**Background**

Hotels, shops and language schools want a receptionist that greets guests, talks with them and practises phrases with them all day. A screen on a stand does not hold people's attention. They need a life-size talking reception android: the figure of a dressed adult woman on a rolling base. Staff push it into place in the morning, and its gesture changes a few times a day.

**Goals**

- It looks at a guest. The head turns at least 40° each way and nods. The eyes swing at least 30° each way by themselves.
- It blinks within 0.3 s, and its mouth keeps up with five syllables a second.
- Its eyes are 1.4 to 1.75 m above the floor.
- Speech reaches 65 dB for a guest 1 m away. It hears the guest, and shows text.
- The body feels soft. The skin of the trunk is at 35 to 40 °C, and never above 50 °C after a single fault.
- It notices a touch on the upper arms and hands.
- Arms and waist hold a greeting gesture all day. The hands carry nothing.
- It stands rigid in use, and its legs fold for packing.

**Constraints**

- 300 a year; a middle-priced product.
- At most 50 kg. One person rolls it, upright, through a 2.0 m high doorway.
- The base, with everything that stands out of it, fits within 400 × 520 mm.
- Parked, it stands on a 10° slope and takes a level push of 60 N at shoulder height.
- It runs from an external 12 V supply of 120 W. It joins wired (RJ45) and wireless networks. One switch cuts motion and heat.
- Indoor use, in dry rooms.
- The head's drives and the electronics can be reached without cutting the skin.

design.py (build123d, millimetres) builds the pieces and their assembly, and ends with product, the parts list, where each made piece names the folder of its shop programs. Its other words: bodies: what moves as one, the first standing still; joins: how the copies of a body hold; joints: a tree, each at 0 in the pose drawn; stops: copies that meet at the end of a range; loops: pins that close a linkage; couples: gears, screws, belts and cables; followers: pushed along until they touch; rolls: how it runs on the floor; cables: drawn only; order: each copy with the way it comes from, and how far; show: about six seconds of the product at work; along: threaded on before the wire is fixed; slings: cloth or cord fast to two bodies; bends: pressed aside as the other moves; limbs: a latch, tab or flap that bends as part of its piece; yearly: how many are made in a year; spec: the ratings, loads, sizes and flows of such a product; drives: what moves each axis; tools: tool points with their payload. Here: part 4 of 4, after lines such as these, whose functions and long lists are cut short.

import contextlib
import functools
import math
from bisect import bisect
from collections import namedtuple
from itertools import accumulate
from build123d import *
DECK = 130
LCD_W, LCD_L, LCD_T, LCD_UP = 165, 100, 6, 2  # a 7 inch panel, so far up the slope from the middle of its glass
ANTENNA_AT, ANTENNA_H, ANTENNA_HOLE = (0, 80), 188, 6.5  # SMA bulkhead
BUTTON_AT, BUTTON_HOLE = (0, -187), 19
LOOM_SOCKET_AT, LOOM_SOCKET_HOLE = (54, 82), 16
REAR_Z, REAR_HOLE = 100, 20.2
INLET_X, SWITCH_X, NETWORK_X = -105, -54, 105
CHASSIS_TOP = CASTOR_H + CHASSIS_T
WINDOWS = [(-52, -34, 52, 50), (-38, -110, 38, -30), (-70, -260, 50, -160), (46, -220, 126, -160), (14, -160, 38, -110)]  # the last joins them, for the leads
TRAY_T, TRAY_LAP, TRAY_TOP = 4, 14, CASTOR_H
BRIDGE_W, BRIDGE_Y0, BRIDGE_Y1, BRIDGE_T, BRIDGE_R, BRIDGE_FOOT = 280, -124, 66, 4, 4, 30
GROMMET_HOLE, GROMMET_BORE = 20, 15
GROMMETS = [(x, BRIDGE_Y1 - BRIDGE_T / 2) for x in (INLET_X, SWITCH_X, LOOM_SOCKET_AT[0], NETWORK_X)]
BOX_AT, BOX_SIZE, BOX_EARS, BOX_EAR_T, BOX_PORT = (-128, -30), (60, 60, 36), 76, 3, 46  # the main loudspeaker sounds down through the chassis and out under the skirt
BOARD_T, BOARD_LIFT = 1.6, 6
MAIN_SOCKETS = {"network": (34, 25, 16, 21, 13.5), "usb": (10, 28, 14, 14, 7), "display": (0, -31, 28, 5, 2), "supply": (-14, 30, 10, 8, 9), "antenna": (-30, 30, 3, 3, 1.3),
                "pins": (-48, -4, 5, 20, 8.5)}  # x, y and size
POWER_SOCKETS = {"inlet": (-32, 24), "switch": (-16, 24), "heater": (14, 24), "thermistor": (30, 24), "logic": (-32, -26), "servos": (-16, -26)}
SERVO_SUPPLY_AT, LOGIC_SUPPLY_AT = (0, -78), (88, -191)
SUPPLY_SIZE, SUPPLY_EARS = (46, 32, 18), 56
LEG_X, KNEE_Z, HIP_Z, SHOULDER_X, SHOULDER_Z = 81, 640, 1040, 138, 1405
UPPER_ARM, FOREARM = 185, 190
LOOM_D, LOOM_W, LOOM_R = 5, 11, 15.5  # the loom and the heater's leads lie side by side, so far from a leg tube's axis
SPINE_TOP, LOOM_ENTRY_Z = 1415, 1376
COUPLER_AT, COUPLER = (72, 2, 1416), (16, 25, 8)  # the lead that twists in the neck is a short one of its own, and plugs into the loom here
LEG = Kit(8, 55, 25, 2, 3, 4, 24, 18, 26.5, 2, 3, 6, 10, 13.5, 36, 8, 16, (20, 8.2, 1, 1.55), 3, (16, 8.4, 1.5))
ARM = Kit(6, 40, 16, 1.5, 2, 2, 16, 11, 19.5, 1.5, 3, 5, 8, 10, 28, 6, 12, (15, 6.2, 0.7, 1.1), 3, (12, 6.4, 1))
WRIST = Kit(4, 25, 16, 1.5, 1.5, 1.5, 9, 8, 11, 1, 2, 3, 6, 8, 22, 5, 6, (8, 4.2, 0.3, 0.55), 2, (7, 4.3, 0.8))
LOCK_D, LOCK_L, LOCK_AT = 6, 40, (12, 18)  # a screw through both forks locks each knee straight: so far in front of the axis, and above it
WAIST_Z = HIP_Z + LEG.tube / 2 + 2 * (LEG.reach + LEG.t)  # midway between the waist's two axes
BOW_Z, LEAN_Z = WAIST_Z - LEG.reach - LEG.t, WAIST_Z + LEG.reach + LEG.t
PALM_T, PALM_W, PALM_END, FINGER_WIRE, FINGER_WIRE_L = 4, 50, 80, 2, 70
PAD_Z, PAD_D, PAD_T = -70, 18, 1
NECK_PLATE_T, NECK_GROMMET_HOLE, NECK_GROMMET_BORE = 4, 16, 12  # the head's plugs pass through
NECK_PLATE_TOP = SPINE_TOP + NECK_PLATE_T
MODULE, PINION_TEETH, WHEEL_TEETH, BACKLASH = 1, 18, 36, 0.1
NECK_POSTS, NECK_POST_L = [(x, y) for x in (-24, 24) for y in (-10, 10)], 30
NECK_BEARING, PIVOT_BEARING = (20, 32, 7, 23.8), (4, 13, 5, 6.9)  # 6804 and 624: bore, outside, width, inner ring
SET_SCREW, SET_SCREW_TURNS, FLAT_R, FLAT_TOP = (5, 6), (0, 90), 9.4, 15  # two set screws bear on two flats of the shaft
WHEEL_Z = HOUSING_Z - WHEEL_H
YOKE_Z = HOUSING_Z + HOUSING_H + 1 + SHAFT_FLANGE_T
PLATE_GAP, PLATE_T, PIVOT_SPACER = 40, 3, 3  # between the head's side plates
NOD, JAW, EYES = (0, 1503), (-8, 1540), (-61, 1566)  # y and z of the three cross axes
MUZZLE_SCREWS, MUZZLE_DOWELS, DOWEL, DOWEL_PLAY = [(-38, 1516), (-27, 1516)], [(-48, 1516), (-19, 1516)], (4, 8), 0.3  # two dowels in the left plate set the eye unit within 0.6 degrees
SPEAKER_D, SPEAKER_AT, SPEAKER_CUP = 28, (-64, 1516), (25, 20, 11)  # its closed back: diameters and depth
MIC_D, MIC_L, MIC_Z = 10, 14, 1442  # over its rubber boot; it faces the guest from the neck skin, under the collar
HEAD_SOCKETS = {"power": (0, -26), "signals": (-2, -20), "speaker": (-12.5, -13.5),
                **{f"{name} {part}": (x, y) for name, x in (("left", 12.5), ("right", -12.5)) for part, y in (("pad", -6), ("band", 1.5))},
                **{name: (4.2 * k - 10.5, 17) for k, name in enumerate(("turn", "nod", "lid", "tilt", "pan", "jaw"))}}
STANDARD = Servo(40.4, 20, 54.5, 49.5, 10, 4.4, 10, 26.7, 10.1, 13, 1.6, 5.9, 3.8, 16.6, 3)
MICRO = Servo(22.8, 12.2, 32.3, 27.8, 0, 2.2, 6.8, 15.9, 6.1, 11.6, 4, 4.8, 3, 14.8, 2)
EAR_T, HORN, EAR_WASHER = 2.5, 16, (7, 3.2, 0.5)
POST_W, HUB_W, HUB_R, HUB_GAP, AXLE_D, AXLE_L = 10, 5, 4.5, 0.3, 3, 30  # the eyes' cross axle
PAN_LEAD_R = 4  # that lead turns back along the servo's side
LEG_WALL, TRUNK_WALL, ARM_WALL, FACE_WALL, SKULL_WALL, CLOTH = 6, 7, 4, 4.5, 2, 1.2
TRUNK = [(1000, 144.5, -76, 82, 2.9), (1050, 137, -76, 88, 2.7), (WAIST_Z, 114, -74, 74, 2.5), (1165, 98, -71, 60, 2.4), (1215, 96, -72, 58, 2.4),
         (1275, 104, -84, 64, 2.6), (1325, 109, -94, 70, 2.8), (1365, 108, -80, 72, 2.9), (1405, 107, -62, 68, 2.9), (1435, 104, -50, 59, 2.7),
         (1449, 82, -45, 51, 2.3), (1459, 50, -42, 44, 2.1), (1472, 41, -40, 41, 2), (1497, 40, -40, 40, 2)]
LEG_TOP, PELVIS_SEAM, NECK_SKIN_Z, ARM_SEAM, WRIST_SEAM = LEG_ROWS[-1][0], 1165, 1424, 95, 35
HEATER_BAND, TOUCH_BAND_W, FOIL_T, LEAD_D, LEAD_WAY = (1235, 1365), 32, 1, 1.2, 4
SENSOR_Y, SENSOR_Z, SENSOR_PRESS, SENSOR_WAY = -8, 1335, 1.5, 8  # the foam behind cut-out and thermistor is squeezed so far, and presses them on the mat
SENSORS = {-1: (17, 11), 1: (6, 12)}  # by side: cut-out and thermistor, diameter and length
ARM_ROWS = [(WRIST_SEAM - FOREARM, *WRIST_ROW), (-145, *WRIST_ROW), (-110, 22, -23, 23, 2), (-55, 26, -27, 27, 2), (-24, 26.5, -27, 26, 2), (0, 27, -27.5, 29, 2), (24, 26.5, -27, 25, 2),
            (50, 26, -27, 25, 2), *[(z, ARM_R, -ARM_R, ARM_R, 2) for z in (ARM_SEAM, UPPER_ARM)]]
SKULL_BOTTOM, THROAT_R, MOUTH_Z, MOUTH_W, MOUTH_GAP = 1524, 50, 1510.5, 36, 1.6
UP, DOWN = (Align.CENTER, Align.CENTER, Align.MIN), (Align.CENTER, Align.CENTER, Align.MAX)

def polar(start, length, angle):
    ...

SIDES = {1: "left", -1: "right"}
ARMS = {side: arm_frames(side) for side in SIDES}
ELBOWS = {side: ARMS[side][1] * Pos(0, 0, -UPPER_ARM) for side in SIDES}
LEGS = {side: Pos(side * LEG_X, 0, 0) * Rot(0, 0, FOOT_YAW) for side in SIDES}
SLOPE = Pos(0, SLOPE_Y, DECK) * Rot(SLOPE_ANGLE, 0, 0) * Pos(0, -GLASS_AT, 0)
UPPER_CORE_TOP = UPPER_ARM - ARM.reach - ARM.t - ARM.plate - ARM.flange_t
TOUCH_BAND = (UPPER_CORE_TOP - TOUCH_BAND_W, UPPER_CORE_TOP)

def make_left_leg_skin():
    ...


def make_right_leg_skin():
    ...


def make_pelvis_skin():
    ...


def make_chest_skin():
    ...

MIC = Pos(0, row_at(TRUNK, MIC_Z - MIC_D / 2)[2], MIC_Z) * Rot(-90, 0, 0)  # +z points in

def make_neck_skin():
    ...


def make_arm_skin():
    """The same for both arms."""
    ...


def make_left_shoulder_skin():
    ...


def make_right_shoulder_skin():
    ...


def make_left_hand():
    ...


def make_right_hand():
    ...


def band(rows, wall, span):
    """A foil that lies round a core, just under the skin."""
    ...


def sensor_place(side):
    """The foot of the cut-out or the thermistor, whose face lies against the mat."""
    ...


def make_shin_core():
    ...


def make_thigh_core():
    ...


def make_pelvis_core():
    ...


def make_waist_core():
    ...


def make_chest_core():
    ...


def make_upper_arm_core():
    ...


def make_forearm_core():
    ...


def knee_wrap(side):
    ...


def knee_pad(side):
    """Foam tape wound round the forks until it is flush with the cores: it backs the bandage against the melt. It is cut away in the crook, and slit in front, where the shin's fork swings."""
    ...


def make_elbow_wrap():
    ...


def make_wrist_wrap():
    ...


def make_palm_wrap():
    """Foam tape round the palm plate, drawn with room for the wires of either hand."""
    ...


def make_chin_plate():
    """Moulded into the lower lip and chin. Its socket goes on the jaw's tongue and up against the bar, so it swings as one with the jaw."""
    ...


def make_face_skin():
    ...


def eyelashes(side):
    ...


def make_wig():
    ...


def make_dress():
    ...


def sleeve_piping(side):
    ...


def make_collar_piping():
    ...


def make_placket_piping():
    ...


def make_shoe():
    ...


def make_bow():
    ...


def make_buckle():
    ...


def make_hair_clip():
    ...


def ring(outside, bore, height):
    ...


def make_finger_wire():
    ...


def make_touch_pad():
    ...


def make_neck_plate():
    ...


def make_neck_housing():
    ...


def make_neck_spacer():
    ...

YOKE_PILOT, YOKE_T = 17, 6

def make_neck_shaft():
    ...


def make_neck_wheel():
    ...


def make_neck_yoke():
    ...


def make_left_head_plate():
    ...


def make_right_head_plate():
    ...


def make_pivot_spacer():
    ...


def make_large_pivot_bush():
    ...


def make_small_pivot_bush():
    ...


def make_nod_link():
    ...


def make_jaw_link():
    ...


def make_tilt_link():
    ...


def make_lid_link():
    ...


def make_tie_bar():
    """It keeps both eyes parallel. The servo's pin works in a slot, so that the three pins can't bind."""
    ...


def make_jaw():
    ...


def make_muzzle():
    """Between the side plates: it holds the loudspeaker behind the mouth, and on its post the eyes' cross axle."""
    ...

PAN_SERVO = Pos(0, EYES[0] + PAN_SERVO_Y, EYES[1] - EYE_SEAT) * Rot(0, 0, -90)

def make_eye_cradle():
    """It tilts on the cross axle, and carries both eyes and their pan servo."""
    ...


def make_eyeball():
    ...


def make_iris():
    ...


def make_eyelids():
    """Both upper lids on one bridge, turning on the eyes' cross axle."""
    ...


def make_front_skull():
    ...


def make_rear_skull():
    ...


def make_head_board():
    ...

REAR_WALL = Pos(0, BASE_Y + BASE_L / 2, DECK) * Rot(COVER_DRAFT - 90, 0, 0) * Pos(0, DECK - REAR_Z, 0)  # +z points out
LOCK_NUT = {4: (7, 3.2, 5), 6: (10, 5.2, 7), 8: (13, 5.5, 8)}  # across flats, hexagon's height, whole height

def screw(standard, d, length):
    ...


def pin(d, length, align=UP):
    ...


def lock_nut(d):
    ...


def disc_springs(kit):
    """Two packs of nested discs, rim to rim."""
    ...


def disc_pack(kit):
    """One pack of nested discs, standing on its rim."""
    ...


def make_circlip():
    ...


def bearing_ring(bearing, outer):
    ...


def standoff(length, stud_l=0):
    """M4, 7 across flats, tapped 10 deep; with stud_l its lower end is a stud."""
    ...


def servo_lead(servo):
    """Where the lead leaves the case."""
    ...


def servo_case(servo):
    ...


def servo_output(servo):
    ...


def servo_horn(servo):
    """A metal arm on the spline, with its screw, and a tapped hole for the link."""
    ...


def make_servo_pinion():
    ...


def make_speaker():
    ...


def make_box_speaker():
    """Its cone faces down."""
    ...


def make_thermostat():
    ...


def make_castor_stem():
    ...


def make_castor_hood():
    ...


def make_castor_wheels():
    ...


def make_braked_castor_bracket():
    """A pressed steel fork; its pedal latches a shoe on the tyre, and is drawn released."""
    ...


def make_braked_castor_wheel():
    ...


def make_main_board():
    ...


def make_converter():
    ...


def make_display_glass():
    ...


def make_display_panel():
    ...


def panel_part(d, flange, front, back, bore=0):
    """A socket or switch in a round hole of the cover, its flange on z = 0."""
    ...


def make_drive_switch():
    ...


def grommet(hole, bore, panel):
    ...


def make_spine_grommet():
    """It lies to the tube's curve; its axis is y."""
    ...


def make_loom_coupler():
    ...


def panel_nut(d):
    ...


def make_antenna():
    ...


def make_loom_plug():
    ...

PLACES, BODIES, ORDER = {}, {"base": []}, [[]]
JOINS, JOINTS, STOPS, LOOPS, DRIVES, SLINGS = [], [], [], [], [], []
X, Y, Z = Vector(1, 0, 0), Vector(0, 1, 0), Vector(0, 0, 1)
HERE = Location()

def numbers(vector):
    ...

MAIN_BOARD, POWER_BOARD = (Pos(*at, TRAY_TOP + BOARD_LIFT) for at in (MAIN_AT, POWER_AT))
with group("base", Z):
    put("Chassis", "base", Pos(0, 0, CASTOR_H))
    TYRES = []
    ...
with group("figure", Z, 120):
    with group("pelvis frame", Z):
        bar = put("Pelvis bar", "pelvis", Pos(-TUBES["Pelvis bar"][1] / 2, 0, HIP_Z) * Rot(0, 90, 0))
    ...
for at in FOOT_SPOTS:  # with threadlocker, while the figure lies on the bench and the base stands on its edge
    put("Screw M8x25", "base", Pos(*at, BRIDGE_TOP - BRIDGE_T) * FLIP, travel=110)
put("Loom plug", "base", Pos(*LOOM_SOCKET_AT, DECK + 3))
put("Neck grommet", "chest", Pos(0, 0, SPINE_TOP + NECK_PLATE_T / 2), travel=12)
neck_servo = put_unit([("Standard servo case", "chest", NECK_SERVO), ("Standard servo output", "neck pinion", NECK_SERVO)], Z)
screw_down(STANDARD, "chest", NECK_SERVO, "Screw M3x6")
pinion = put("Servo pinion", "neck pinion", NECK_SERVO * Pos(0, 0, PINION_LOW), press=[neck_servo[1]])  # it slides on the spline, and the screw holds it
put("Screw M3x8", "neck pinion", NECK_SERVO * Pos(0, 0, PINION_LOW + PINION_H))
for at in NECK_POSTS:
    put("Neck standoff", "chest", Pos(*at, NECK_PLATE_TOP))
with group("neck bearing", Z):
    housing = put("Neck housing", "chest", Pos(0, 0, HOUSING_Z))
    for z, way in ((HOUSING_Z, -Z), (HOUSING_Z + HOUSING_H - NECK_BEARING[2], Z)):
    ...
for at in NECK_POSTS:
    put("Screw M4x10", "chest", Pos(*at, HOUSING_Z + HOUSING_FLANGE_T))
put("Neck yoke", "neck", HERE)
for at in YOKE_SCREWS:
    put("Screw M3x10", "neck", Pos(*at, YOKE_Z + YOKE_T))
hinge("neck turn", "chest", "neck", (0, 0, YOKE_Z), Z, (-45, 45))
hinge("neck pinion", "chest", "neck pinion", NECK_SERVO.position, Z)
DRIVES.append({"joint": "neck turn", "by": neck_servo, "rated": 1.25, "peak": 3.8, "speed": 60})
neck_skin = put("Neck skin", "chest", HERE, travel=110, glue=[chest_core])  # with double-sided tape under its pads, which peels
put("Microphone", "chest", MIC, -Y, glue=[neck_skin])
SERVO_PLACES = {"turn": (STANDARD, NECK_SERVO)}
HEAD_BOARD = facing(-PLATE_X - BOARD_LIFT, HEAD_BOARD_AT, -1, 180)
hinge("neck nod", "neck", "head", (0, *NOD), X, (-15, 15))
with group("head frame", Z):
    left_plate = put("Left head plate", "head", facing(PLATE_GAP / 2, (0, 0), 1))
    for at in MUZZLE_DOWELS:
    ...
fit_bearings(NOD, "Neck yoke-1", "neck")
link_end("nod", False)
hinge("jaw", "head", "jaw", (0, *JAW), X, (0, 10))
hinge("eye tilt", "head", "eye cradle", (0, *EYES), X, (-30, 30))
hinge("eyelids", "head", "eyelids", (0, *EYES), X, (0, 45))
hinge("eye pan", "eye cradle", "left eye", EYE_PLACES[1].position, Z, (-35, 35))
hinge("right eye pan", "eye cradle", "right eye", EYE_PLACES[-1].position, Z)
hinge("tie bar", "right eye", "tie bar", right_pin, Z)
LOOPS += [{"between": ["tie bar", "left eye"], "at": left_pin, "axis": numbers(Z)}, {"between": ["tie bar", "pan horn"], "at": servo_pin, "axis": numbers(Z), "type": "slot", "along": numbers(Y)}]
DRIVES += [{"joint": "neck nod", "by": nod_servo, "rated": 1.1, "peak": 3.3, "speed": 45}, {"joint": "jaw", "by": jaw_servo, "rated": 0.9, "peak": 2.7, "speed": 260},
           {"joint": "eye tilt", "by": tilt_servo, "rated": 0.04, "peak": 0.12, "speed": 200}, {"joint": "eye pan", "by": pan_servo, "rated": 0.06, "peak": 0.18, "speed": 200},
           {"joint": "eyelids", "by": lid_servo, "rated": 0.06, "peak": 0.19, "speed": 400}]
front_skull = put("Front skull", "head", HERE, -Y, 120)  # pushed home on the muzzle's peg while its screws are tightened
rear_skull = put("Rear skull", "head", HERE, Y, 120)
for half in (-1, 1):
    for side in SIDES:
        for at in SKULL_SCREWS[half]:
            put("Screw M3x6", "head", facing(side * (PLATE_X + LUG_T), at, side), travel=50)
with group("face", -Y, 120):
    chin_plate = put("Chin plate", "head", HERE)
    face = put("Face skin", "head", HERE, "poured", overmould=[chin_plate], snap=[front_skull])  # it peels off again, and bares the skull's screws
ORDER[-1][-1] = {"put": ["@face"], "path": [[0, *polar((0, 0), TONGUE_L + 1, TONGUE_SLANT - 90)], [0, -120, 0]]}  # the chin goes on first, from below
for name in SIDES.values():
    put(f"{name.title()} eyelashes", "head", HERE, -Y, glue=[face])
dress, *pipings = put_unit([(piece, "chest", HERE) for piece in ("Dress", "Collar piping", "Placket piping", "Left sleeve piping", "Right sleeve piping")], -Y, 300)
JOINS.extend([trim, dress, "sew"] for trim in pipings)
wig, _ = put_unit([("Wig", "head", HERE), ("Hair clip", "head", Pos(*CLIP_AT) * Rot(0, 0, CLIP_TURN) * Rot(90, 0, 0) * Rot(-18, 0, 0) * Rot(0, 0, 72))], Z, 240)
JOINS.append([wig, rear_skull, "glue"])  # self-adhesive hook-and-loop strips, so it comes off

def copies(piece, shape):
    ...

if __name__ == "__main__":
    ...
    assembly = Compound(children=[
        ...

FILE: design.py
        *copies("Finger wire", make_finger_wire()),  # Finger wire
        *copies("Neck plate", make_neck_plate()),  # Neck plate
        *copies("Neck housing", make_neck_housing()),  # Neck housing
        *copies("Neck shaft", make_neck_shaft()),  # Neck shaft
        *copies("Neck spacer", make_neck_spacer()),  # Neck spacer
        *copies("Neck wheel", make_neck_wheel()),  # Neck wheel
        *copies("Neck yoke", make_neck_yoke()),  # Neck yoke
        *copies("Left head plate", make_left_head_plate()),  # Left head plate
        *copies("Right head plate", make_right_head_plate()),  # Right head plate
        *copies("Pivot spacer", make_pivot_spacer()),  # Pivot spacer
        *copies("Large pivot bush", make_large_pivot_bush()),  # Large pivot bush
        *copies("Small pivot bush", make_small_pivot_bush()),  # Small pivot bush
        *copies("Nod link", make_nod_link()),  # Nod link
        *copies("Jaw link", make_jaw_link()),  # Jaw link
        *copies("Tilt link", make_tilt_link()),  # Tilt link
        *copies("Lid link", make_lid_link()),  # Lid link
        *copies("Tie bar", make_tie_bar()),  # Tie bar
        *copies("Jaw", make_jaw()),  # Jaw
        *copies("Chin plate", make_chin_plate()),  # Chin plate
        *copies("Muzzle", make_muzzle()),  # Muzzle
        *copies("Eye cradle", make_eye_cradle()),  # Eye cradle
        *copies("Eyeball", make_eyeball()),  # Eyeball
        *copies("Eyelids", make_eyelids()),  # Eyelids
        *copies("Front skull", make_front_skull()),  # Front skull
        *copies("Rear skull", make_rear_skull()),  # Rear skull
        *copies("Head board", make_head_board()),  # Head board
        *copies("Shin core", make_shin_core()),  # Shin core
        *copies("Thigh core", make_thigh_core()),  # Thigh core
        *copies("Pelvis core", make_pelvis_core()),  # Pelvis core
        *copies("Waist core", make_waist_core()),  # Waist core
        *copies("Chest core", make_chest_core()),  # Chest core
        *copies("Upper arm core", make_upper_arm_core()),  # Upper arm core
        *copies("Forearm core", make_forearm_core()),  # Forearm core
        *copies("Left leg skin", make_left_leg_skin()),  # Left leg skin
        *copies("Right leg skin", make_right_leg_skin()),  # Right leg skin
        *copies("Pelvis skin", make_pelvis_skin()),  # Pelvis skin
        *copies("Chest skin", make_chest_skin()),  # Chest skin
        *copies("Neck skin", make_neck_skin()),  # Neck skin
        *copies("Left arm skin", make_arm_skin()),  # Left arm skin
        *copies("Right arm skin", make_arm_skin()),  # Right arm skin
        *copies("Left shoulder skin", make_left_shoulder_skin()),  # Left shoulder skin
        *copies("Right shoulder skin", make_right_shoulder_skin()),  # Right shoulder skin
        *copies("Left hand", make_left_hand()),  # Left hand
        *copies("Right hand", make_right_hand()),  # Right hand
        *copies("Face skin", make_face_skin()),  # Face skin
        *copies("Screw M2x5", screw("ISO7045", 2, 5)),  # Screw M2x5
        *copies("Screw M2x6", screw("ISO7045", 2, 6)),  # Screw M2x6
        *copies("Screw M3x6", screw("ISO7045", 3, 6)),  # Screw M3x6
        *copies("Screw M3x8", screw("ISO7045", 3, 8)),  # Screw M3x8
        *copies("Screw M3x10", screw("ISO7045", 3, 10)),  # Screw M3x10
        *copies("Screw M3x12", screw("ISO7045", 3, 12)),  # Screw M3x12
        *copies("Screw M4x6", screw("ISO7380", 4, 6)),  # Screw M4x6
        *copies("Screw M4x8", screw("ISO7380", 4, 8)),  # Screw M4x8
        *copies("Screw M4x10", screw("ISO7380", 4, 10)),  # Screw M4x10
        *copies("Screw M4x16", screw("ISO4762", 4, 16)),  # Screw M4x16
        *copies("Screw M8x16", screw("ISO4762", 8, 16)),  # Screw M8x16
        *copies("Screw M8x25", screw("ISO4762", 8, 25)),  # Screw M8x25
        *copies("Tapping screw 2.2x6.5", screw("TAPPING", 2.2, 6.5)),  # Tapping screw 2.2x6.5
        *copies("Tapping screw 2.9x9.5", screw("TAPPING", 2.9, 9.5)),  # Tapping screw 2.9x9.5
        *copies("Set screw", pin(*SET_SCREW, DOWN)),  # Set screw
        *copies("Neck circlip", make_circlip()),  # Neck circlip
        *copies("Ear washer", ring(*EAR_WASHER)),  # Ear washer
        *copies("Knee lock", screw("ISO7380", LOCK_D, LOCK_L)),  # Knee lock
        *copies("Eye axle", pin(AXLE_D, AXLE_L)),  # Eye axle
        *copies("Muzzle dowel", pin(*DOWEL)),  # Muzzle dowel
        *copies("Leg bolt", screw("ISO7380", LEG.bolt, LEG.length)),  # Leg bolt
        *copies("Leg lock nut", lock_nut(LEG.bolt)),  # Leg lock nut
        *copies("Leg stop pin", pin(LEG.pin, LEG.pin_l)),  # Leg stop pin
        *copies("Leg disc spring", disc_springs(LEG)),  # Leg disc spring
        *copies("Waist disc spring", disc_pack(LEG)),  # Waist disc spring
        *copies("Arm bolt", screw("ISO7380", ARM.bolt, ARM.length)),  # Arm bolt
        *copies("Arm lock nut", lock_nut(ARM.bolt)),  # Arm lock nut
        *copies("Arm stop pin", pin(ARM.pin, ARM.pin_l)),  # Arm stop pin
        *copies("Arm disc spring", disc_springs(ARM)),  # Arm disc spring
        *copies("Wrist bolt", screw("ISO7380", WRIST.bolt, WRIST.length)),  # Wrist bolt
        *copies("Wrist lock nut", lock_nut(WRIST.bolt)),  # Wrist lock nut
        *copies("Wrist stop pin", pin(WRIST.pin, WRIST.pin_l)),  # Wrist stop pin
        *copies("Wrist disc spring", disc_springs(WRIST)),  # Wrist disc spring
        *copies("Leg thrust washer", ring(*LEG.thrust)),  # Leg thrust washer
        *copies("Arm thrust washer", ring(*ARM.thrust)),  # Arm thrust washer
        *copies("Wrist thrust washer", ring(*WRIST.thrust)),  # Wrist thrust washer
        *copies("Neck bearing outer ring", bearing_ring(NECK_BEARING, True)),  # Neck bearing outer ring
        *copies("Neck bearing inner ring", bearing_ring(NECK_BEARING, False)),  # Neck bearing inner ring
        *copies("Pivot bearing outer ring", bearing_ring(PIVOT_BEARING, True)),  # Pivot bearing outer ring
        *copies("Pivot bearing inner ring", bearing_ring(PIVOT_BEARING, False)),  # Pivot bearing inner ring
        *copies("Neck standoff", standoff(NECK_POST_L, 6)),  # Neck standoff
        *copies("Frame standoff", standoff(PLATE_GAP)),  # Frame standoff
        *copies("Board spacer", ring(6, 3.2, BOARD_LIFT)),  # Board spacer
        *copies("Standard servo case", servo_case(STANDARD)),  # Standard servo case
        *copies("Standard servo output", servo_output(STANDARD)),  # Standard servo output
        *copies("Standard servo horn", servo_horn(STANDARD)),  # Standard servo horn
        *copies("Micro servo case", servo_case(MICRO)),  # Micro servo case
        *copies("Micro servo output", servo_output(MICRO)),  # Micro servo output
        *copies("Micro servo horn", servo_horn(MICRO)),  # Micro servo horn
        *copies("Servo pinion", make_servo_pinion()),  # Servo pinion
        *copies("Loudspeaker", make_speaker()),  # Loudspeaker
        *copies("Box loudspeaker", make_box_speaker()),  # Box loudspeaker
        *copies("Microphone", pin(MIC_D, MIC_L)),  # Microphone
        *copies("Iris", make_iris()),  # Iris
        *copies("Heating mat", band(TRUNK, TRUNK_WALL, HEATER_BAND)),  # Heating mat
        *copies("Thermostat", make_thermostat()),  # Thermostat
        *copies("Thermistor", pin(*SENSORS[1])),  # Thermistor
        *copies("Touch band", band(ARM_ROWS, ARM_WALL, TOUCH_BAND)),  # Touch band
        *copies("Touch pad", make_touch_pad()),  # Touch pad
        *copies("Left knee wrap", knee_wrap(1)),  # Left knee wrap
        *copies("Right knee wrap", knee_wrap(-1)),  # Right knee wrap
        *copies("Left knee pad", knee_pad(1)),  # Left knee pad
        *copies("Right knee pad", knee_pad(-1)),  # Right knee pad
        *copies("Elbow wrap", make_elbow_wrap()),  # Elbow wrap
        *copies("Wrist wrap", make_wrist_wrap()),  # Wrist wrap
        *copies("Palm wrap", make_palm_wrap()),  # Palm wrap
        *copies("Castor stem", make_castor_stem()),  # Castor stem
        *copies("Castor hood", make_castor_hood()),  # Castor hood
        *copies("Castor wheels", make_castor_wheels()),  # Castor wheels
        *copies("Braked castor bracket", make_braked_castor_bracket()),  # Braked castor bracket
        *copies("Braked castor wheel", make_braked_castor_wheel()),  # Braked castor wheel
        *copies("Main board", make_main_board()),  # Main board
        *copies("Servo converter", make_converter()),  # Servo converter
        *copies("Logic converter", make_converter()),  # Logic converter
        *copies("Display glass", make_display_glass()),  # Display glass
        *copies("Display panel", make_display_panel()),  # Display panel
        *copies("Antenna", make_antenna()),  # Antenna
        *copies("Antenna nut", panel_nut(6.35)),  # Antenna nut
        *copies("Talk button", panel_part(BUTTON_HOLE, 22, 2, 24)),  # Talk button
        *copies("Button nut", panel_nut(BUTTON_HOLE)),  # Button nut
        *copies("Loom socket", panel_part(LOOM_SOCKET_HOLE, 19, 3, 18, 12)),  # Loom socket
        *copies("Loom socket nut", panel_nut(LOOM_SOCKET_HOLE)),  # Loom socket nut
        *copies("Loom plug", make_loom_plug()),  # Loom plug
        *copies("Power inlet", panel_part(20, 24, 3, 20, 17)),  # Power inlet
        *copies("Drive switch", make_drive_switch()),  # Drive switch
        *copies("Network socket", panel_part(20, 25, 3, 28, 14)),  # Network socket
        *copies("Panel nut", panel_nut(20)),  # Panel nut
        *copies("Grommet", grommet(GROMMET_HOLE, GROMMET_BORE, BRIDGE_T)),  # Grommet
        *copies("Neck grommet", grommet(NECK_GROMMET_HOLE, NECK_GROMMET_BORE, NECK_PLATE_T)),  # Neck grommet
        *copies("Spine grommet", make_spine_grommet()),  # Spine grommet
        *copies("Loom coupler", make_loom_coupler()),  # Loom coupler
        *copies("Shoe", make_shoe()),  # Shoe
        *copies("Shoe bow", make_bow()),  # Shoe bow
        *copies("Bow ring", make_buckle()),  # Bow ring
        *copies("Left eyelashes", eyelashes(1)),  # Left eyelashes
        *copies("Right eyelashes", eyelashes(-1)),  # Right eyelashes
        *copies("Dress", make_dress()),  # Dress
        *copies("Collar piping", make_collar_piping()),  # Collar piping
        *copies("Placket piping", make_placket_piping()),  # Placket piping
        *copies("Left sleeve piping", sleeve_piping(1)),  # Left sleeve piping
        *copies("Right sleeve piping", sleeve_piping(-1)),  # Right sleeve piping
        *copies("Wig", make_wig()),  # Wig
        *copies("Hair clip", make_hair_clip()),  # Hair clip
    ])


# ---------------------------------------------------------------- Pieces
SKIN, FOAM, NAVY, DRESS_NAME = "#ecc69e plastic", "#e9dfae plastic", "#27305e plastic", "satin dress with stand collar, cap sleeves and piping"
WIG_NAME = "shoulder-length wig of synthetic fibre on a cloth cap, with a beaded clip"


def made(material, finish, *names):
    return {name: {"folder": name.lower().replace(" ", "_"), "material": material, **({"finish": finish} if finish else {})} for name in names}


def thread(male, d, pitch, start, end, x=0):
    return {"male": male, "d": d, "pitch": pitch, "from": [x, 0, start], "to": [x, 0, end]}


PIECES = {
    **made("mild steel S235", "dark grey paint", "Chassis", "Tray", "Foot bridge", "Display rest"),
    **made("ABS", "white plastic", "Base cover"),
    **made("FR4", "green", "Power board", "Head board"),
    **made("stainless steel 304", None, "Foot spacer", "Foot plate", "Shin tube", "Thigh tube", "Pelvis bar", "Spine", "Shoulder bar", "Upper arm tube", "Forearm tube", "Leg outer fork",
           "Leg inner fork", "Knee outer fork", "Knee inner fork", "Waist fork", "Arm outer fork", "Shoulder fork", "Elbow fork", "Wrist outer fork", "Wrist inner fork", "Leg stud", "Arm stud", "Wrist stud", "Leg sleeve",
           "Arm sleeve", "Wrist sleeve", "Palm plate", "Neck plate", "Nod link", "Jaw link", "Tilt link", "Lid link", "Tie bar"),
    **made("brass C260", None, "Leg friction washer", "Arm friction washer", "Wrist friction washer", "Leg swivel plate", "Arm swivel plate", "Wrist swivel plate"),
    **made("copper", None, "Finger wire"),
    **made("aluminium 6061-T6", None, "Neck housing"),
    **made("free-cutting steel 11SMnPb30", "blackened steel", "Neck shaft", "Neck wheel"),
    **made("brass C360", None, "Neck spacer", "Pivot spacer", "Large pivot bush", "Small pivot bush"),
    **made("PA12", "dark grey plastic", "Neck yoke", "Jaw", "Chin plate", "Muzzle", "Eye cradle"),
    **made("ABS", "dark grey plastic", "Front skull", "Rear skull"),
    **made("aluminium 5052-H32", None, "Left head plate", "Right head plate"),
    **made("resin", "white plastic", "Eyeball"),
    **made("resin", SKIN, "Eyelids"),
    **made("foam", FOAM, "Shin core", "Thigh core", "Pelvis core", "Waist core", "Chest core", "Upper arm core", "Forearm core"),
    **made("TPE", SKIN, "Left leg skin", "Right leg skin", "Pelvis skin", "Chest skin", "Neck skin", "Left shoulder skin", "Right shoulder skin", "Left hand", "Right hand", "Face skin"),
    **{name: {"folder": "arm_skin", "material": "TPE", "finish": SKIN} for name in ("Left arm skin", "Right arm skin")},
    "Screw M2x5": {"bought": "ISO7045 M2x5"},
    "Screw M2x6": {"bought": "ISO7045 M2x6"},
    "Screw M3x6": {"bought": "ISO7045 M3x6"},
    "Screw M3x8": {"bought": "ISO7045 M3x8"},
    "Screw M3x10": {"bought": "ISO7045 M3x10"},
    "Screw M3x12": {"bought": "ISO7045 M3x12"},
    "Screw M4x6": {"bought": "ISO7380 M4x6"},
    "Screw M4x8": {"bought": "ISO7380 M4x8"},
    "Screw M4x10": {"bought": "ISO7380 M4x10"},
    "Screw M4x16": {"bought": "ISO4762 M4x16"},
    "Screw M8x16": {"bought": "ISO4762 M8x16"},
    "Screw M8x25": {"bought": "ISO4762 M8x25"},
    "Tapping screw 2.2x6.5": {"bought": "TAPPING 2.2x6.5"},
    "Tapping screw 2.9x9.5": {"bought": "TAPPING 2.9x9.5"},
    "Set screw": {"bought": "ISO4026 M5x6"},
    "Neck circlip": {"bought": "circlip for shafts DIN 471, 20 x 1.2", "material": "spring steel", "finish": "blackened steel", "grams": 1.3, "flexible": True},
    "Ear washer": {"bought": "ISO7089 M3"},
    "Knee lock": {"bought": "ISO7380 M6x40"},
    "Eye axle": {"bought": "ISO2338 3x30"},
    "Muzzle dowel": {"bought": "ISO2338 4x8"},
    "Leg bolt": {"bought": "ISO7380 M8x55"},
    "Leg lock nut": {"bought": "low nylon-insert nut DIN 985 M8", "material": "steel", "finish": "zinc steel", "grams": 5, "threads": [thread(False, LEG.bolt, 1.25, 0, LOCK_NUT[LEG.bolt][1])]},
    "Leg stop pin": {"bought": "ISO2338 6x10"},
    "Leg disc spring": {"bought": "disc spring stack, 2 x 3 of 20 x 8.2 x 1, free 7.1, 3880 N at 6.3", "material": "spring steel", "finish": "blackened steel", "grams": 12.3},
    "Waist disc spring": {"bought": "disc spring pack, 3 nested of 20 x 8.2 x 1, free 3.55, 3880 N at 3.14", "material": "spring steel", "finish": "blackened steel", "grams": 6.15},
    "Arm bolt": {"bought": "ISO7380 M6x40"},
    "Arm lock nut": {"bought": "ISO7040 M6"},
    "Arm stop pin": {"bought": "ISO2338 5x8"},
    "Arm disc spring": {"bought": "disc spring stack, 2 x 3 of 15 x 6.2 x 0.7, free 5, 1730 N at 4.4", "material": "spring steel", "finish": "blackened steel", "grams": 4.8},
    "Wrist bolt": {"bought": "ISO7380 M4x25"},
    "Wrist lock nut": {"bought": "ISO10511 M4"},
    "Wrist stop pin": {"bought": "ISO2338 3x6"},
    "Wrist disc spring": {"bought": "disc spring stack, 2 x 2 of 8 x 4.2 x 0.3, free 1.7, 240 N at 1.3", "material": "spring steel", "finish": "blackened steel", "grams": 0.34},
    "Leg thrust washer": {"bought": "thrust washer, PTFE on steel, 16 x 8.4 x 1.5", "material": "steel", "finish": "zinc steel", "grams": 1.6},
    "Arm thrust washer": {"bought": "thrust washer, PTFE on steel, 12 x 6.4 x 1", "material": "steel", "finish": "zinc steel", "grams": 0.6},
    "Wrist thrust washer": {"bought": "thrust washer, PTFE on steel, 7 x 4.3 x 0.8", "material": "steel", "finish": "zinc steel", "grams": 0.14},
    "Neck bearing outer ring": {"bought": "BEARING 6804"},
    "Neck bearing inner ring": {"bought": "BEARING 6804"},
    "Pivot bearing outer ring": {"bought": "BEARING 624"},
    "Pivot bearing inner ring": {"bought": "BEARING 624"},
    "Neck standoff": {"bought": "brass pillar M4 x 30, hexagon 7, stud at one end", "material": "brass", "finish": "brass", "grams": 10, "threads": [thread(True, 4, 0.7, 0, -6), thread(False, 4, 0.7, NECK_POST_L, NECK_POST_L - 10)]},
    "Frame standoff": {"bought": "brass pillar M4 x 40, hexagon 7, tapped both ends", "material": "brass", "finish": "brass", "grams": 12, "threads": [thread(False, 4, 0.7, 0, 10), thread(False, 4, 0.7, PLATE_GAP, PLATE_GAP - 10)]},
    "Board spacer": {"bought": "aluminium distance sleeve 6 x 3.2 x 6", "material": "aluminium", "finish": "aluminium", "grams": 0.3},
    "Standard servo case": {"bought": "digital servo, standard case, metal gears, 6 V 2.5 A, 2 N m at stall, 400 deg/s, 180 deg", "material": "pa6, glass-filled", "finish": "black plastic", "grams": 58.8},
    "Standard servo output": {"bought": "digital servo, standard case, metal gears, 6 V 2.5 A, 2 N m at stall, 400 deg/s, 180 deg", "material": "brass", "finish": "brass", "grams": 1.2, "threads": [thread(False, 3, 0.5, 15.4, 9.6)]},
    "Standard servo horn": {"bought": "aluminium arm 16 for a standard spline, with its screw", "material": "aluminium", "finish": "aluminium", "grams": 3, "threads": [thread(False, STANDARD.screw, 0.5, STANDARD.horn, STANDARD.horn - 1.25 * STANDARD.screw, HORN)]},
    "Micro servo case": {"bought": "digital servo, micro case, metal gears, 6 V 0.7 A, 0.18 N m at stall, 600 deg/s, 180 deg", "material": "pa6, glass-filled", "finish": "black plastic", "grams": 12.7},
    "Micro servo output": {"bought": "digital servo, micro case, metal gears, 6 V 0.7 A, 0.18 N m at stall, 600 deg/s, 180 deg", "material": "brass", "finish": "brass", "grams": 0.7},
    "Micro servo horn": {"bought": "aluminium arm 16 for a micro spline, with its screw", "material": "aluminium", "finish": "aluminium", "grams": 0.8, "threads": [thread(False, MICRO.screw, 0.4, MICRO.horn, MICRO.horn - 1.25 * MICRO.screw, HORN)]},
    "Servo pinion": {"bought": "servo pinion, module 1, 18 teeth, on a 25-tooth spline", "material": "brass", "finish": "brass", "grams": 14},
    "Loudspeaker": {"bought": "voice loudspeaker 28 with closed back, 8 ohm 2 W", "material": "ABS", "finish": "black plastic", "grams": 7},
    "Box loudspeaker": {"bought": "full-range loudspeaker 52 in a closed box, 4 ohm 5 W, 83 dB at 1 W from 250 Hz", "material": "ABS", "finish": "black plastic", "grams": 130},
    "Microphone": {"bought": "electret microphone with 40 dB preamplifier and line output, 5 V, in a rubber boot 10 x 14, with screened lead", "material": "rubber", "finish": "black rubber", "grams": 2},
    "Iris": {"bought": "brown iris lens, acrylic cabochon 14", "material": "acrylic", "finish": "#24140c plastic", "grams": 0.2},
    "Heating mat": {"bought": "heating mat 12 V 36 W, resistance wire in cloth", "material": "fabric", "finish": "#b5482a plastic", "grams": 90},
    "Thermostat": {"bought": "thermal cut-out, disc 17, opens at 45 C and holds itself open until the power is cut, 10 A", "material": "bakelite", "finish": "black plastic", "grams": 5},
    "Thermistor": {"bought": "NTC thermistor 10k, potted", "material": "epoxy", "finish": "black plastic", "grams": 0.4},
    "Touch band": {"bought": "capacitive touch sensor band, conductive fabric", "material": "fabric", "finish": "copper", "grams": 3},
    "Touch pad": {"bought": "force-sensing resistor, round, 18, on polyimide film, to 200 C", "material": "polyimide", "finish": "black plastic", "grams": 0.3},
    **{name: {"bought": "self-adhesive stretch cloth tape, 25 wide", "material": "fabric", "finish": SKIN, "grams": grams} for name, grams in (("Left knee wrap", 5), ("Right knee wrap", 5), ("Elbow wrap", 3), ("Wrist wrap", 2))},
    "Palm wrap": {"bought": "self-adhesive soft foam tape 25 x 3", "material": "foam", "finish": SKIN, "grams": 1.5},
    **{name: {"bought": "self-adhesive closed-cell foam tape 25 x 3", "material": "foam", "finish": SKIN, "grams": 7} for name in ("Left knee pad", "Right knee pad")},
    "Castor stem": {"bought": "furniture castor, two wheels 40, stem M8, 25 kg", "material": "zinc steel", "finish": "zinc steel", "grams": 16, "threads": [thread(True, 8, 1.25, 0, 15)]},
    "Castor hood": {"bought": "furniture castor, two wheels 40, stem M8, 25 kg", "material": "pa6", "finish": "black plastic", "grams": 18},
    "Castor wheels": {"bought": "furniture castor, two wheels 40, stem M8, 25 kg", "material": "pa6", "finish": "black plastic", "grams": 20},
    "Braked castor bracket": {"bought": "fixed castor with pedal brake, polyurethane 40 x 16, height 49, 35 kg", "material": "zinc steel", "finish": "zinc steel", "grams": 75},
    "Braked castor wheel": {"bought": "fixed castor with pedal brake, polyurethane 40 x 16, height 49, 35 kg", "material": "polyurethane", "finish": "black rubber", "grams": 22},
    "Main board": {"bought": "single-board computer 5 V 10 W, 32-bit, 512 MB DDR2, 512 MB flash, gigabit Ethernet, 802.11b/g/n, line input, audio amplifier 2 x 3 W", "material": "FR4", "finish": "green", "grams": 60},
    "Servo converter": {"bought": "DC-DC converter 12 V to 6 V 10 A, short-circuit proof, potted, with plug-in terminals", "material": "aluminium", "finish": "aluminium", "grams": 60},
    "Logic converter": {"bought": "DC-DC converter 12 V to 5 V 3 A, short-circuit proof, potted, with plug-in terminals", "material": "aluminium", "finish": "aluminium", "grams": 50},
    "Display glass": {"bought": "touch display module 7 inch, 5 V 3 W", "material": "glass", "finish": "#0c1c6a plastic", "grams": 160},
    "Display panel": {"bought": "touch display module 7 inch, 5 V 3 W", "material": "steel", "finish": "zinc steel", "grams": 140},
    "Antenna": {"bought": "rod antenna 2.4 GHz, SMA bulkhead", "material": "ABS", "finish": "white plastic", "grams": 22, "threads": [thread(True, 6.35, 0.7, 0, -10)]},
    "Antenna nut": {"bought": "panel nut 1/4-36", "material": "brass", "finish": "brass", "grams": 1, "threads": [thread(False, 6.35, 0.7, 0, 3)]},
    "Talk button": {"bought": "push button, panel 19, momentary", "material": "stainless steel", "finish": "#b8b8b8 plastic", "grams": 15, "threads": [thread(True, 19, 1, 0, -12)]},
    "Button nut": {"bought": "panel nut M19 x 1", "material": "brass", "finish": "nickel", "grams": 3, "threads": [thread(False, 19, 1, 0, 3)]},
    "Loom socket": {"bought": "screw-locking connector 16, keyed, panel socket, 16 pins, 5 A", "material": "pa6", "finish": "black plastic", "grams": 9, "threads": [thread(True, 16, 1, 0, -10), thread(False, 12, 1, 3, -7)]},
    "Loom socket nut": {"bought": "panel nut M16 x 1", "material": "brass", "finish": "nickel", "grams": 2, "threads": [thread(False, 16, 1, 0, 3)]},
    "Loom plug": {"bought": "screw-locking connector 16, keyed, cable plug, 16 pins, 5 A", "material": "pa6", "finish": "black plastic", "grams": 14, "threads": [thread(True, 12, 1, 0, -8)]},
    "Power inlet": {"bought": "locking DC panel socket M20, 2 pins, 12 V 10 A", "material": "zinc", "finish": "nickel", "grams": 18, "threads": [thread(True, 20, 1, 0, -10)]},
    "Drive switch": {"bought": "rocker switch with threaded body M20, 16 A", "material": "pa6", "finish": "red plastic", "grams": 6, "threads": [thread(True, 20, 1, 0, -10)]},
    "Network socket": {"bought": "RJ45 panel coupler M20", "material": "pa6", "finish": "black plastic", "grams": 14, "threads": [thread(True, 20, 1, 0, -10)]},
    "Panel nut": {"bought": "panel nut M20 x 1", "material": "brass", "finish": "nickel", "grams": 3, "threads": [thread(False, 20, 1, 0, 3)]},
    "Grommet": {"bought": "rubber grommet, hole 20, bore 15, panel 4", "material": "rubber", "finish": "black rubber", "grams": 2},
    "Neck grommet": {"bought": "rubber grommet, hole 16, bore 12, panel 4", "material": "rubber", "finish": "black rubber", "grams": 1},
    "Spine grommet": {"bought": "rubber grommet, hole 16, bore 12, panel 2", "material": "rubber", "finish": "black rubber", "grams": 1},
    "Loom coupler": {"bought": "latching wire-to-wire connector, keyed, 2 x 7 pins, 5 A, mated pair", "material": "pa6", "finish": "black plastic", "grams": 4},
    "Shoe": {"bought": "flat shoe, imitation leather", "material": "leather", "finish": "#f8f4ec plastic", "grams": 120},
    "Shoe bow": {"bought": "ribbon bow with ring", "material": "fabric", "finish": "#f8f4ec plastic", "grams": 3},
    "Bow ring": {"bought": "ribbon bow with ring", "material": "brass", "finish": "brass", "grams": 3},
    "Left eyelashes": {"bought": "false eyelashes", "material": "fabric", "finish": "black plastic", "grams": 0.1},
    "Right eyelashes": {"bought": "false eyelashes", "material": "fabric", "finish": "black plastic", "grams": 0.1},
    "Dress": {"bought": DRESS_NAME, "material": "fabric", "finish": "#f6f4f0 plastic", "grams": 180},
    "Collar piping": {"bought": DRESS_NAME, "material": "fabric", "finish": NAVY, "grams": 2},
    "Placket piping": {"bought": DRESS_NAME, "material": "fabric", "finish": NAVY, "grams": 2},
    "Left sleeve piping": {"bought": DRESS_NAME, "material": "fabric", "finish": NAVY, "grams": 2},
    "Right sleeve piping": {"bought": DRESS_NAME, "material": "fabric", "finish": NAVY, "grams": 2},
    "Wig": {"bought": WIG_NAME, "material": "fabric", "finish": "#2b1a16 plastic", "grams": 170},
    "Hair clip": {"bought": WIG_NAME, "material": "steel", "finish": "chrome", "grams": 4},
}


# ---------------------------------------------------------------- Wiring
def cable(d, finish, *runs):
    """runs: (body, place, points in that place's coordinates); at each point the cable heads mostly along the longer of the two stretches."""
    stops = [(body, (place * Pos(point)).position) for body, place, *points in runs for point in points]
    stretches = [Vector(), *((b - a) * (b - a).length for (_, a), (_, b) in zip(stops, stops[1:])), Vector()]
    way = lambda k: (stretches[k] + stretches[k + 1]).normalized()
    return {"d": d, "finish": finish, "through": [[body, numbers(point), numbers(way(k))] for k, (body, point) in enumerate(stops)]}


def back(run):
    return (*run[:2], *run[:1:-1])


def on_power(socket, rise=16):
    x, y = POWER_SOCKETS[socket]
    return "base", POWER_BOARD, (x, y, BOARD_T), (x, y, rise)


def on_main(socket, rise=8, along=0):
    x, y, *_, high = MAIN_SOCKETS[socket]
    return "base", MAIN_BOARD, (x, y + along, BOARD_T + high), (x, y + along, BOARD_T + high + rise)


def on_converter(at, end, reach=12):
    return "base", Pos(*at, TRAY_TOP + 10), (0, end * SUPPLY_SIZE[1] / 2, 0), (0, end * (SUPPLY_SIZE[1] / 2 + reach), 2)


def behind(x, depth):
    return "base", REAR_WALL * Pos(x, 0), (0, 0, -depth), (0, 0, -depth - 8)


def through(hole, x=0, z=0):
    """From the rear to the front."""
    return "base", Pos(*GROMMETS[hole], REAR_Z), (x, 6, z), (x, -6, z)


def under_socket(x, z):
    return ("base", Pos(*LOOM_SOCKET_AT, DECK), (x, 2, -18), (x, -1, -25 + z / 2)), through(2, x, z)


def coil(body, at, radius, start, way, rise, turns=2):
    """A service loop: loose turns about an upright axis, from an angle, anticlockwise (1) or clockwise (-1)."""
    return body, Pos(*at), *((*polar((0, 0), radius, start + way * 45 * k), rise * k / (8 * turns)) for k in range(8 * turns + 1))


def along_channel(aside, z):
    """Forward under the bridge's front foot, in the chassis's channel."""
    x0, y0, x1, y1 = WINDOWS[-1]
    return "base", Pos((x0 + x1) / 2 + aside, 0, z), (0, y1 - 6, 0), (0, y0 + 8, 0)


def wave(low, high, count, swing, point):
    """Slack in a channel: the lead snakes from side to side; point(aside, z) gives each turn's place."""
    return [point(0, low), *(point(swing * (-1) ** k, low + (high - low) * (k + 0.5) / count) for k in range(count)), point(0, high)]


def up_the_leg(lane):
    """From the plug at the left heel to the waist, so far to the side of the bundle's middle. It passes the knee outside the forks, round the front of the springs,
    where folding draws 28 out of the wave in the thigh; it passes the hip on its axis, and goes on behind and above all that the hip's forks sweep."""
    round_tube = lambda angle, z: (*polar((0, 0), LOOM_R + 0.2, angle - math.degrees(lane / LOOM_R)), z)
    knee, hip = Pos(LEG_X, -lane, KNEE_Z), Pos(LEG_X, -lane, HIP_Z)
    return (("base", Pos(*LOOM_SOCKET_AT, DECK), (lane / 2, 0, 41), (lane, -2, 54)),
            ("base", LEGS[1] * Pos(lane, 0), (-2, 56, 200), (0, 42, 215), (0, 24, 235), (0, LOOM_R, 262), (0, LOOM_R, 455)),
            ("base", LEGS[1], round_tube(60, 500), round_tube(20, 545), (17, -lane - 3, 590)), ("base", knee, (21, -5, -30), (22.6, -12, -11)),
            ("left thigh", knee, (22.6, -14.5, 0), (22.6, -12, 11), (22.6, -4, 30)),
            ("left thigh", LEGS[1] * Pos(0, -1.2 * lane), *wave(725, 965, 5, 11.5, lambda aside, z: (LOOM_R + 1, aside, z)), (21, 0, 995)), ("left thigh", hip, (22, 2, -20)),
            ("pelvis", hip, (23, 5, 4), (22.5, 17, 17), (17, 25.5, 24.5), (5, 28.5, 26.5), (-16, 27, 26), (-40, 20, 26)), ("waist", Pos(0, -lane, WAIST_Z), (32, 21, -22), (32, 21, 8)), ("chest", Pos(0, -lane, LEAN_Z), (34, 18, 4), (28, 12, 26)))


def to_sensor(side):
    """Up the channel beside the spine, and out along the sensor's bore."""
    crossing = [(12, 19, 1182), (-10, 17, 1186), (-20, 2, 1194)] if side < 0 else [(24, 0, 1184)]
    return "chest", HERE, *crossing, (side * 21.5, SENSOR_Y + 1, 1215), (side * 21.5, SENSOR_Y + 1, SENSOR_Z - 10), (side * 28, SENSOR_Y, SENSOR_Z), sensor_place(side).position


def up_the_neck(angle):
    """Beside the neck's lead, through the hollow shaft and out behind the nod axis."""
    x, y = polar((0, 0), (LOOM_D + LEAD_D) / 2 + 1, angle)
    return ("neck", HERE, (x, y, WHEEL_Z), (x, y, YOKE_Z + YOKE_T)), ("head", HERE, (x - 5, y + 11, NOD[1]), (x - 15, y + 23, NOD[1] + 10))


def to_head(socket, lane):
    """Round the right side plate's lower edge and up to the head board."""
    x, y = HEAD_SOCKETS[socket]
    return "head", HEAD_BOARD, (x / 2 + lane, -57, 2), (x, -44, 15 + lane / 2), (x, y - 7, 15 + lane / 2), (x, y, 9), (x, y, BOARD_T)


def from_servo(name, body="head"):
    servo, case = SERVO_PLACES[name]
    return body, case * Pos(servo_lead(servo)), (-1, 0, 0), (4, 0, 0)


def from_pan_servo():
    """Round the case's corner, and down in a loose loop that gives 15 for the eyes' tilt."""
    turn = [(*polar((0, -PAN_LEAD_R), PAN_LEAD_R, angle), 0) for angle in range(90, -91, -45)]
    return (("eye cradle", PAN_SERVO * Pos(servo_lead(MICRO)), (-1, 0, 0), *turn, (-6, -2 * PAN_LEAD_R, 0)),
            ("head", HERE, (-10, -28, 1528), (-10, -24, 1514), (-10, -13, 1512), (-9, 0, 1524)))


def across_head(x, lane):
    return "head", Pos(0, lane, lane / 2), (x, 21, 1520), (-14, 21, 1520)


def from_shoulder(side, lane):
    """Over the shoulder's fork and through the neck skin's notch. A loose turn on top of the chest's core gives 70 for the shoulder's three axes."""
    top, y = NECK_SKIN_Z + LEAD_D, 0.7 * lane
    return ((f"{SIDES[side]} shoulder", ARMS[side][0], (side * 19, y - 13, -18), (side * 18, y, -2), (side * 9, y, 13), (-side * 14, y, 19)),
            ("chest", Pos(0, y, top), (side * 108, 0, 0), (side * 94, 0, 0)), coil("chest", (side * 78, y + 12 * lane, top), 12, -90 * lane, -side * lane, 1.5, 1),
            ("chest", Pos(0, y, top), (side * 50, 0, 1), (side * 12, 0, 0)), *up_the_neck(90 - side * (90 - 21 * lane)))


def pad_lead(side):
    """The waves in the two cores give 25 for the wrist and 25 for the elbow."""
    name, (_, _, fore, wrist, hand), y = SIDES[side], ARMS[side], ARM.tube / 2 + LEAD_D / 2 + 0.5
    snake = lambda aside, z: (aside, y, z)
    return cable(LEAD_D, GREY, (f"{name} hand", hand, (0, -5.6, PAD_Z + PAD_D / 2), (0, -5.8, -50), (0, -6.5, -24)), (f"{name} wrist", wrist, (0, -12, -2), (0, -12.5, 13)),
                 (f"{name} forearm", fore, (-side * 8, 8, 21 - FOREARM), (0, y, 28 - FOREARM), (0, y, -120), *wave(-110, -30, 5, 6.5, snake), (10, 12, -22)),
                 (f"{name} upper arm", ELBOWS[side], (18, 9.5, 0), (16, 11, 13), (11.5, 13, 20), (6, 12.5, 26), *wave(32, 128, 6, 6.5, snake), (0, y + 1, UPPER_CORE_TOP - 11), (0, 16, UPPER_CORE_TOP - 2), (-side * 3, 18, UPPER_CORE_TOP + 8)),
                 *from_shoulder(side, 1), to_head(f"{name} pad", side))


def band_lead(side):
    name = SIDES[side]
    return cable(LEAD_D, GREY, (f"{name} upper arm", ELBOWS[side], (-side * 24.5, 0, TOUCH_BAND[1]), (-side * 22, 0, TOUCH_BAND[1] + 6)), *from_shoulder(side, -1), to_head(f"{name} band", 3 * side))


BLACK, RED, GREY = "black rubber", "red plastic", "grey plastic"
# Rails   12 V 10 A  external adapter > Power inlet > Power board; all fuses are self-resetting, and no two of its sockets take the same plug
#         5 V 3 A    Power board, fuse 2 A > Logic converter > Main board, which feeds the display and the microphone
#         6 V 10 A   Drive switch > fuse 6 A > Servo converter > loom and neck lead (2 x 2 cores of 0.5 mm2) > Head board's MOSFET > a fuse for each servo, 2.6 A or 0.75 A; all six stalled take 9.6 A
#         12 V 3 A   Drive switch > fuse 4 A > heater cable > Thermostat (cut-out) > Heating mat > the Power board's MOSFET
# Stop    The Drive switch at the rear cuts servos and heater directly. The servos have no brakes, and nothing needs a fan.
# Motors  Each servo holds its own driver and potentiometer, and takes pulses from the Head board through its three-core lead: turn, nod, jaw, tilt, pan, lid.
#         The fuses only clear shorts. Each servo returns through a shunt that the Head board reads: over half its stall current for 0.5 s, and the MOSFET cuts the rail for 30 s; the third time, for good.
#         The neck lead's two plugs (XT30 and JST GH), the servo's and the sensors' pass through grommets and shaft. Each lead is drawn as one cable, whatever its cores
# Sensors Two Touch pads and two Touch bands > Head board > serial pair in the loom > Main board. Thermistor > the Power board's comparators: 40 C at the mat gives 37 C on the skin,
#         and an open or shorted thermistor turns the heater off. Talk button, display, antenna and network socket > Main board.
# Sound   Microphone > Loom coupler > screened pair in the loom, at line level, with a ground of its own > Main board. One channel of its amplifier > Box loudspeaker, which gives
#         speech 70 dB at the guest; the other > loom > Head board > Loudspeaker, which adds the highs from the mouth.
CABLES = [
    cable(4.5, RED, behind(INLET_X, 20), through(0), coil("base", (-87, 32, 98), 18, 180, 1, -11), ("base", HERE, (-84, 12, 82), (-48, 22, 90)), back(on_power("inlet", 22))),
    cable(4.5, RED, behind(SWITCH_X, 20), through(1), coil("base", (-36, 34, 104), 18, 180, 1, 11), ("base", HERE, (-42, 12, 116), (-20, 20, 98)), back(on_power("switch", 26))),
    cable(3, RED, on_power("logic", 22), ("base", HERE, (-18, -30, 90), (14, -48, 78), (29, -76, 60)), along_channel(1, 52), ("base", HERE, (36, -168, 54), (56, -170, 70), (78, -165, 76)), back(on_converter(LOGIC_SUPPLY_AT, 1, 9))),
    cable(3, RED, on_converter(LOGIC_SUPPLY_AT, -1, 8), ("base", HERE, (84, -217, 78), (58, -214, 92), (-8, -200, 92)), back(on_main("supply"))),
    cable(4, RED, on_power("servos", 18), ("base", HERE, (-10, -32, 82)), back(on_converter(SERVO_SUPPLY_AT, 1, 11))),
    cable(4, RED, *under_socket(-3.5, -2), coil("base", (32, -10, 92), 18, 0, -1, -10), ("base", HERE, (44, -50, 82), (16, -88, 80), (4, -105, 70)), back(on_converter(SERVO_SUPPLY_AT, -1, 9))),

    cable(3, BLACK, *under_socket(-1, 2.5), coil("base", (35, 38, 106), 18, 0, -1, 8), ("base", HERE, (40, 18, 116), (18, 26, 100)), back(on_power("heater", 24))),
    cable(LEAD_D, GREY, *under_socket(-4.5, 3), coil("base", (31, 38, 100), 18, 0, -1, -4), ("base", HERE, (40, 28, 92)), back(on_power("thermistor", 20))),
    cable(3.5, GREY, *under_socket(3, 0), coil("base", (39, -52, 114), 18, 0, -1, -9), ("base", HERE, (44, -82, 98), (29, -100, 76)), along_channel(-1, 66), ("base", HERE, (14, -174, 78), (-14, -202, 82), (-50, -212, 86)),
          back(on_main("pins", 12, 6))),
    cable(1.4, GREY, ("base", Pos(*ANTENNA_AT, DECK), (0, 0, -10), (0, 0, -18), (24, 2, -32)), through(2, 0.5, -5), coil("base", (36, -52, 96), 18, 0, -1, -4), ("base", HERE, (40, -82, 88), (23, -102, 78)), along_channel(-6, 70),
          ("base", HERE, (10, -170, 80), (-30, -180, 84)), back(on_main("antenna"))),
    cable(5, GREY, behind(NETWORK_X, 28), through(3), coil("base", (87, -38, 100), 18, 0, -1, -12), ("base", HERE, (92, -58, 82), (62, -64, 80), (38, -82, 81), (33, -100, 70)), along_channel(7, 62),
          ("base", MAIN_BOARD, (34, 48, 9), (34, 35.5, 8))),
    cable(2, BLACK, ("base", Pos(*BUTTON_AT, DECK), (0, 0, -24), (-2, -2, -31)), coil("base", (-32, -174, 99), 18, -90, -1, -6), ("base", HERE, (-54, -204, 90), (-62, -226, 86)), back(on_main("pins", 8, -6))),
    cable(2, BLACK, ("base", Pos(*BOX_AT, CHASSIS_TOP + BOX_SIZE[2] / 2), (BOX_SIZE[0] / 2, 0, 0), (BOX_SIZE[0] / 2 + 10, 0, 0)), coil("base", (-44, -48, 94), 18, 90, -1, 6), ("base", HERE, (-12, -50, 102), (4, -80, 92), (17, -102, 66)),
          along_channel(-8, 58), ("base", HERE, (4, -172, 70), (-30, -208, 76), (-52, -221, 80)), back(on_main("pins"))),
    cable(0.5, GREY, on_main("display"), ("base", Pos(-10, 0, 0), (0, -244, 72), (0, -216, 72), (0, -213, 75), (0, -216, 78), (0, -274, 78), (0, -277, 81), (0, -274, 84), (0, -216, 84), (0, -213, 87), (0, -216, 90), (0, -260, 90), (0, -263, 93)),
          ("base", SLOPE, (-10, 9, -LCD_T - 3), (-10, 12, -LCD_T))),
    cable(LOOM_D, BLACK, *up_the_leg(2.5), ("chest", HERE, (19, 0, 1196), (17, -1, 1230), (17, -1, 1350), (24, -14, 1382), (40, -24, 1408)), ("chest", Pos(*COUPLER_AT), (-14, -27, 4), (-2, -20, 4), (0, -COUPLER[1] / 2, 4))),
    cable(LOOM_D, BLACK, ("chest", Pos(*COUPLER_AT), (0, COUPLER[1] / 2, 4), (-2, 20, 4), (-14, 28, 4)), ("chest", HERE, (40, 33, 1400), (26, 34, 1377), (6, 26, 1370), (0, 11, LOOM_ENTRY_Z), (0, 0, LOOM_ENTRY_Z + 22), (0, 0, SPINE_TOP)),
          ("neck", HERE, (0, 0, WHEEL_Z), (0, 0, YOKE_Z + YOKE_T)), ("head", HERE, (-5, 11, NOD[1]), (-16, 24, NOD[1] + 11)),
          ("head", HEAD_BOARD, (0, -55, 7), (0, -44, 21), (0, -30, 21), (*HEAD_SOCKETS["power"], BOARD_T))),
    cable(2.5, BLACK, ("chest", Pos(*COUPLER_AT), (4, COUPLER[1] / 2, 4), (1, 22, 2), (-13, 30, 0)), ("chest", HERE, (43, 35, 1397), (27, 36, 1373), (7, 30, 1367), (0, 18, LOOM_ENTRY_Z - 3.8), (0, 8, LOOM_ENTRY_Z - 3.2), (0, -4, LOOM_ENTRY_Z + 22), (0, -4, SPINE_TOP)),
          *up_the_neck(-90), ("head", HEAD_BOARD, (4, -55, 7), (4, -44, 21), (4, -26, 23), (0, -18, 14), (*HEAD_SOCKETS["signals"], BOARD_T))),
    cable(3, BLACK, *up_the_leg(-1.7), to_sensor(-1)),
    cable(LEAD_D, GREY, *up_the_leg(-4), to_sensor(1)),
    cable(2, RED, ("chest", sensor_place(-1), (0, 7.5, 4), (0, 8, 8), (0, 10, 11.5))),
    cable(LEAD_D, RED, from_servo("turn", "chest"), ("chest", HERE, (34, 27, NECK_PLATE_TOP - 12), (37, 22, NECK_PLATE_TOP + 2), (13, 14, NECK_PLATE_TOP + 5), (3, 8, NECK_PLATE_TOP + 7)), *up_the_neck(70), to_head("turn", -5)),
    cable(LEAD_D, RED, from_servo("nod"), ("head", HERE, (38, 26, 1532)), across_head(22, 3), to_head("nod", -3)),
    cable(LEAD_D, RED, from_servo("lid"), ("head", HERE, (30, -18, 1590), (27, 10, 1584), (27, 12, 1536)), across_head(20, 1.5), to_head("lid", -1)),
    cable(LEAD_D, RED, from_servo("tilt"), ("head", HERE, (8, 6, 1534)), across_head(-4, 0), to_head("tilt", 1)),
    cable(LEAD_D, RED, *from_pan_servo(), across_head(-9, -1.5), to_head("pan", 3)),
    cable(LEAD_D, RED, from_servo("jaw"), ("head", HERE, (-3, 8, 1540)), across_head(-7, -3), to_head("jaw", 5)),
    cable(1.6, BLACK, ("head", Pos(0, *SPEAKER_AT), (0, SPEAKER_CUP[2], 0), (0, 20, 0), (-6, 62, 1)), across_head(-9, -4.5), to_head("speaker", 7)),
    cable(1.6, GREY, ("chest", MIC, (0, 0, MIC_L), (1, 0, MIC_L + 5)), ("chest", HERE, (14, -27, 1438)), coil("chest", (47, -12, 1434), 9, -90, 1, -4), ("chest", Pos(*COUPLER_AT), (-2, -24, 12), (5, -19, 6), (5, -COUPLER[1] / 2, 4))),
    *(lead(side) for side in SIDES for lead in (pad_lead, band_lead)),
]


def show(*steps):
    pose, moves = dict.fromkeys(["waist bow", "waist lean", "hips", "knees", *(drive["joint"] for drive in DRIVES)], 0), []
    for seconds, changes in steps:
        pose |= changes
        moves.append({"move": dict(pose), "seconds": seconds})
    return moves


product = {
    "name": "Life-size talking reception android on a base",
    "yearly": 300,
    "pieces": PIECES,
    "bodies": BODIES,
    "joins": JOINS,
    "joints": JOINTS,
    "stops": STOPS,
    "loops": LOOPS,
    "couples": [{"follows": "neck pinion", "drive": "neck turn", "ratio": -WHEEL_TEETH / PINION_TEETH, "between": [pinion, wheel]}],
    "drives": DRIVES,
    "tools": [{"on": f"Palm plate-{k}", "at": numbers((ARMS[side][4] * Pos(0, 0, -PALM_END)).position), "payload_kg": 0} for k, side in enumerate(SIDES, 1)],
    "rolls": {"along": [0, -1, 0], "wheels": TYRES},
    "slings": [*SLINGS, [dress, "chest", "pelvis"]],  # the dress is not fixed to them: zipped up, it is tight on bust and hips, and folds at the waist and before the legs
    "bends": [[f"{name.title()} sleeve piping-1", f"Touch band-{k}"] for k, name in enumerate(SIDES.values(), 1)],  # a raised arm pushes the corded edge of its sleeve aside
    "limbs": [{"name": "lower lip", "of": face, "box": [[-MOUTH_W / 2 - 1, -100, 1470], [MOUTH_W / 2 + 1, -60, MOUTH_Z]], "at": [0, *JAW], "axis": numbers(X), "range": [0, 10], "with": [chin_plate]}],
    "followers": [{"joint": "lower lip", "between": [chin_plate, "Jaw-1"], "toward": -1}],
    "cables": CABLES,
    "order": ORDER[0],
    "show": show((1.2, {"right shoulder forward": 12, "right arm twist": -62, "right elbow": -12, "right wrist twist": -35, "eye pan": 30}), (0.8, {"neck turn": 35, "neck nod": -3, "eye pan": 0, "eye tilt": -8}),
                 (0.15, {"eyelids": 45}), (0.2, {"eyelids": 0, "jaw": 9}), *((0.2, {"jaw": opening}) for opening in (1, 10, 2, 8, 0)), (0.5, {"neck nod": 12, "eye tilt": 12}),
                 (0.5, {"neck nod": -4, "eye tilt": 0, "eye pan": -30}), (1.2, {"neck turn": -35, "eye pan": -15, "jaw": 7}), (0.15, {"eyelids": 45, "jaw": 0}),
                 (0.6, {"eyelids": 0, "neck turn": 0, "neck nod": 0, "eye pan": 0})),
    "spec": {"grams": 45000, "volts": 12, "watts": 120, "size": [None, None, 1680], "hot": {"Heating mat-1": 40}},
}
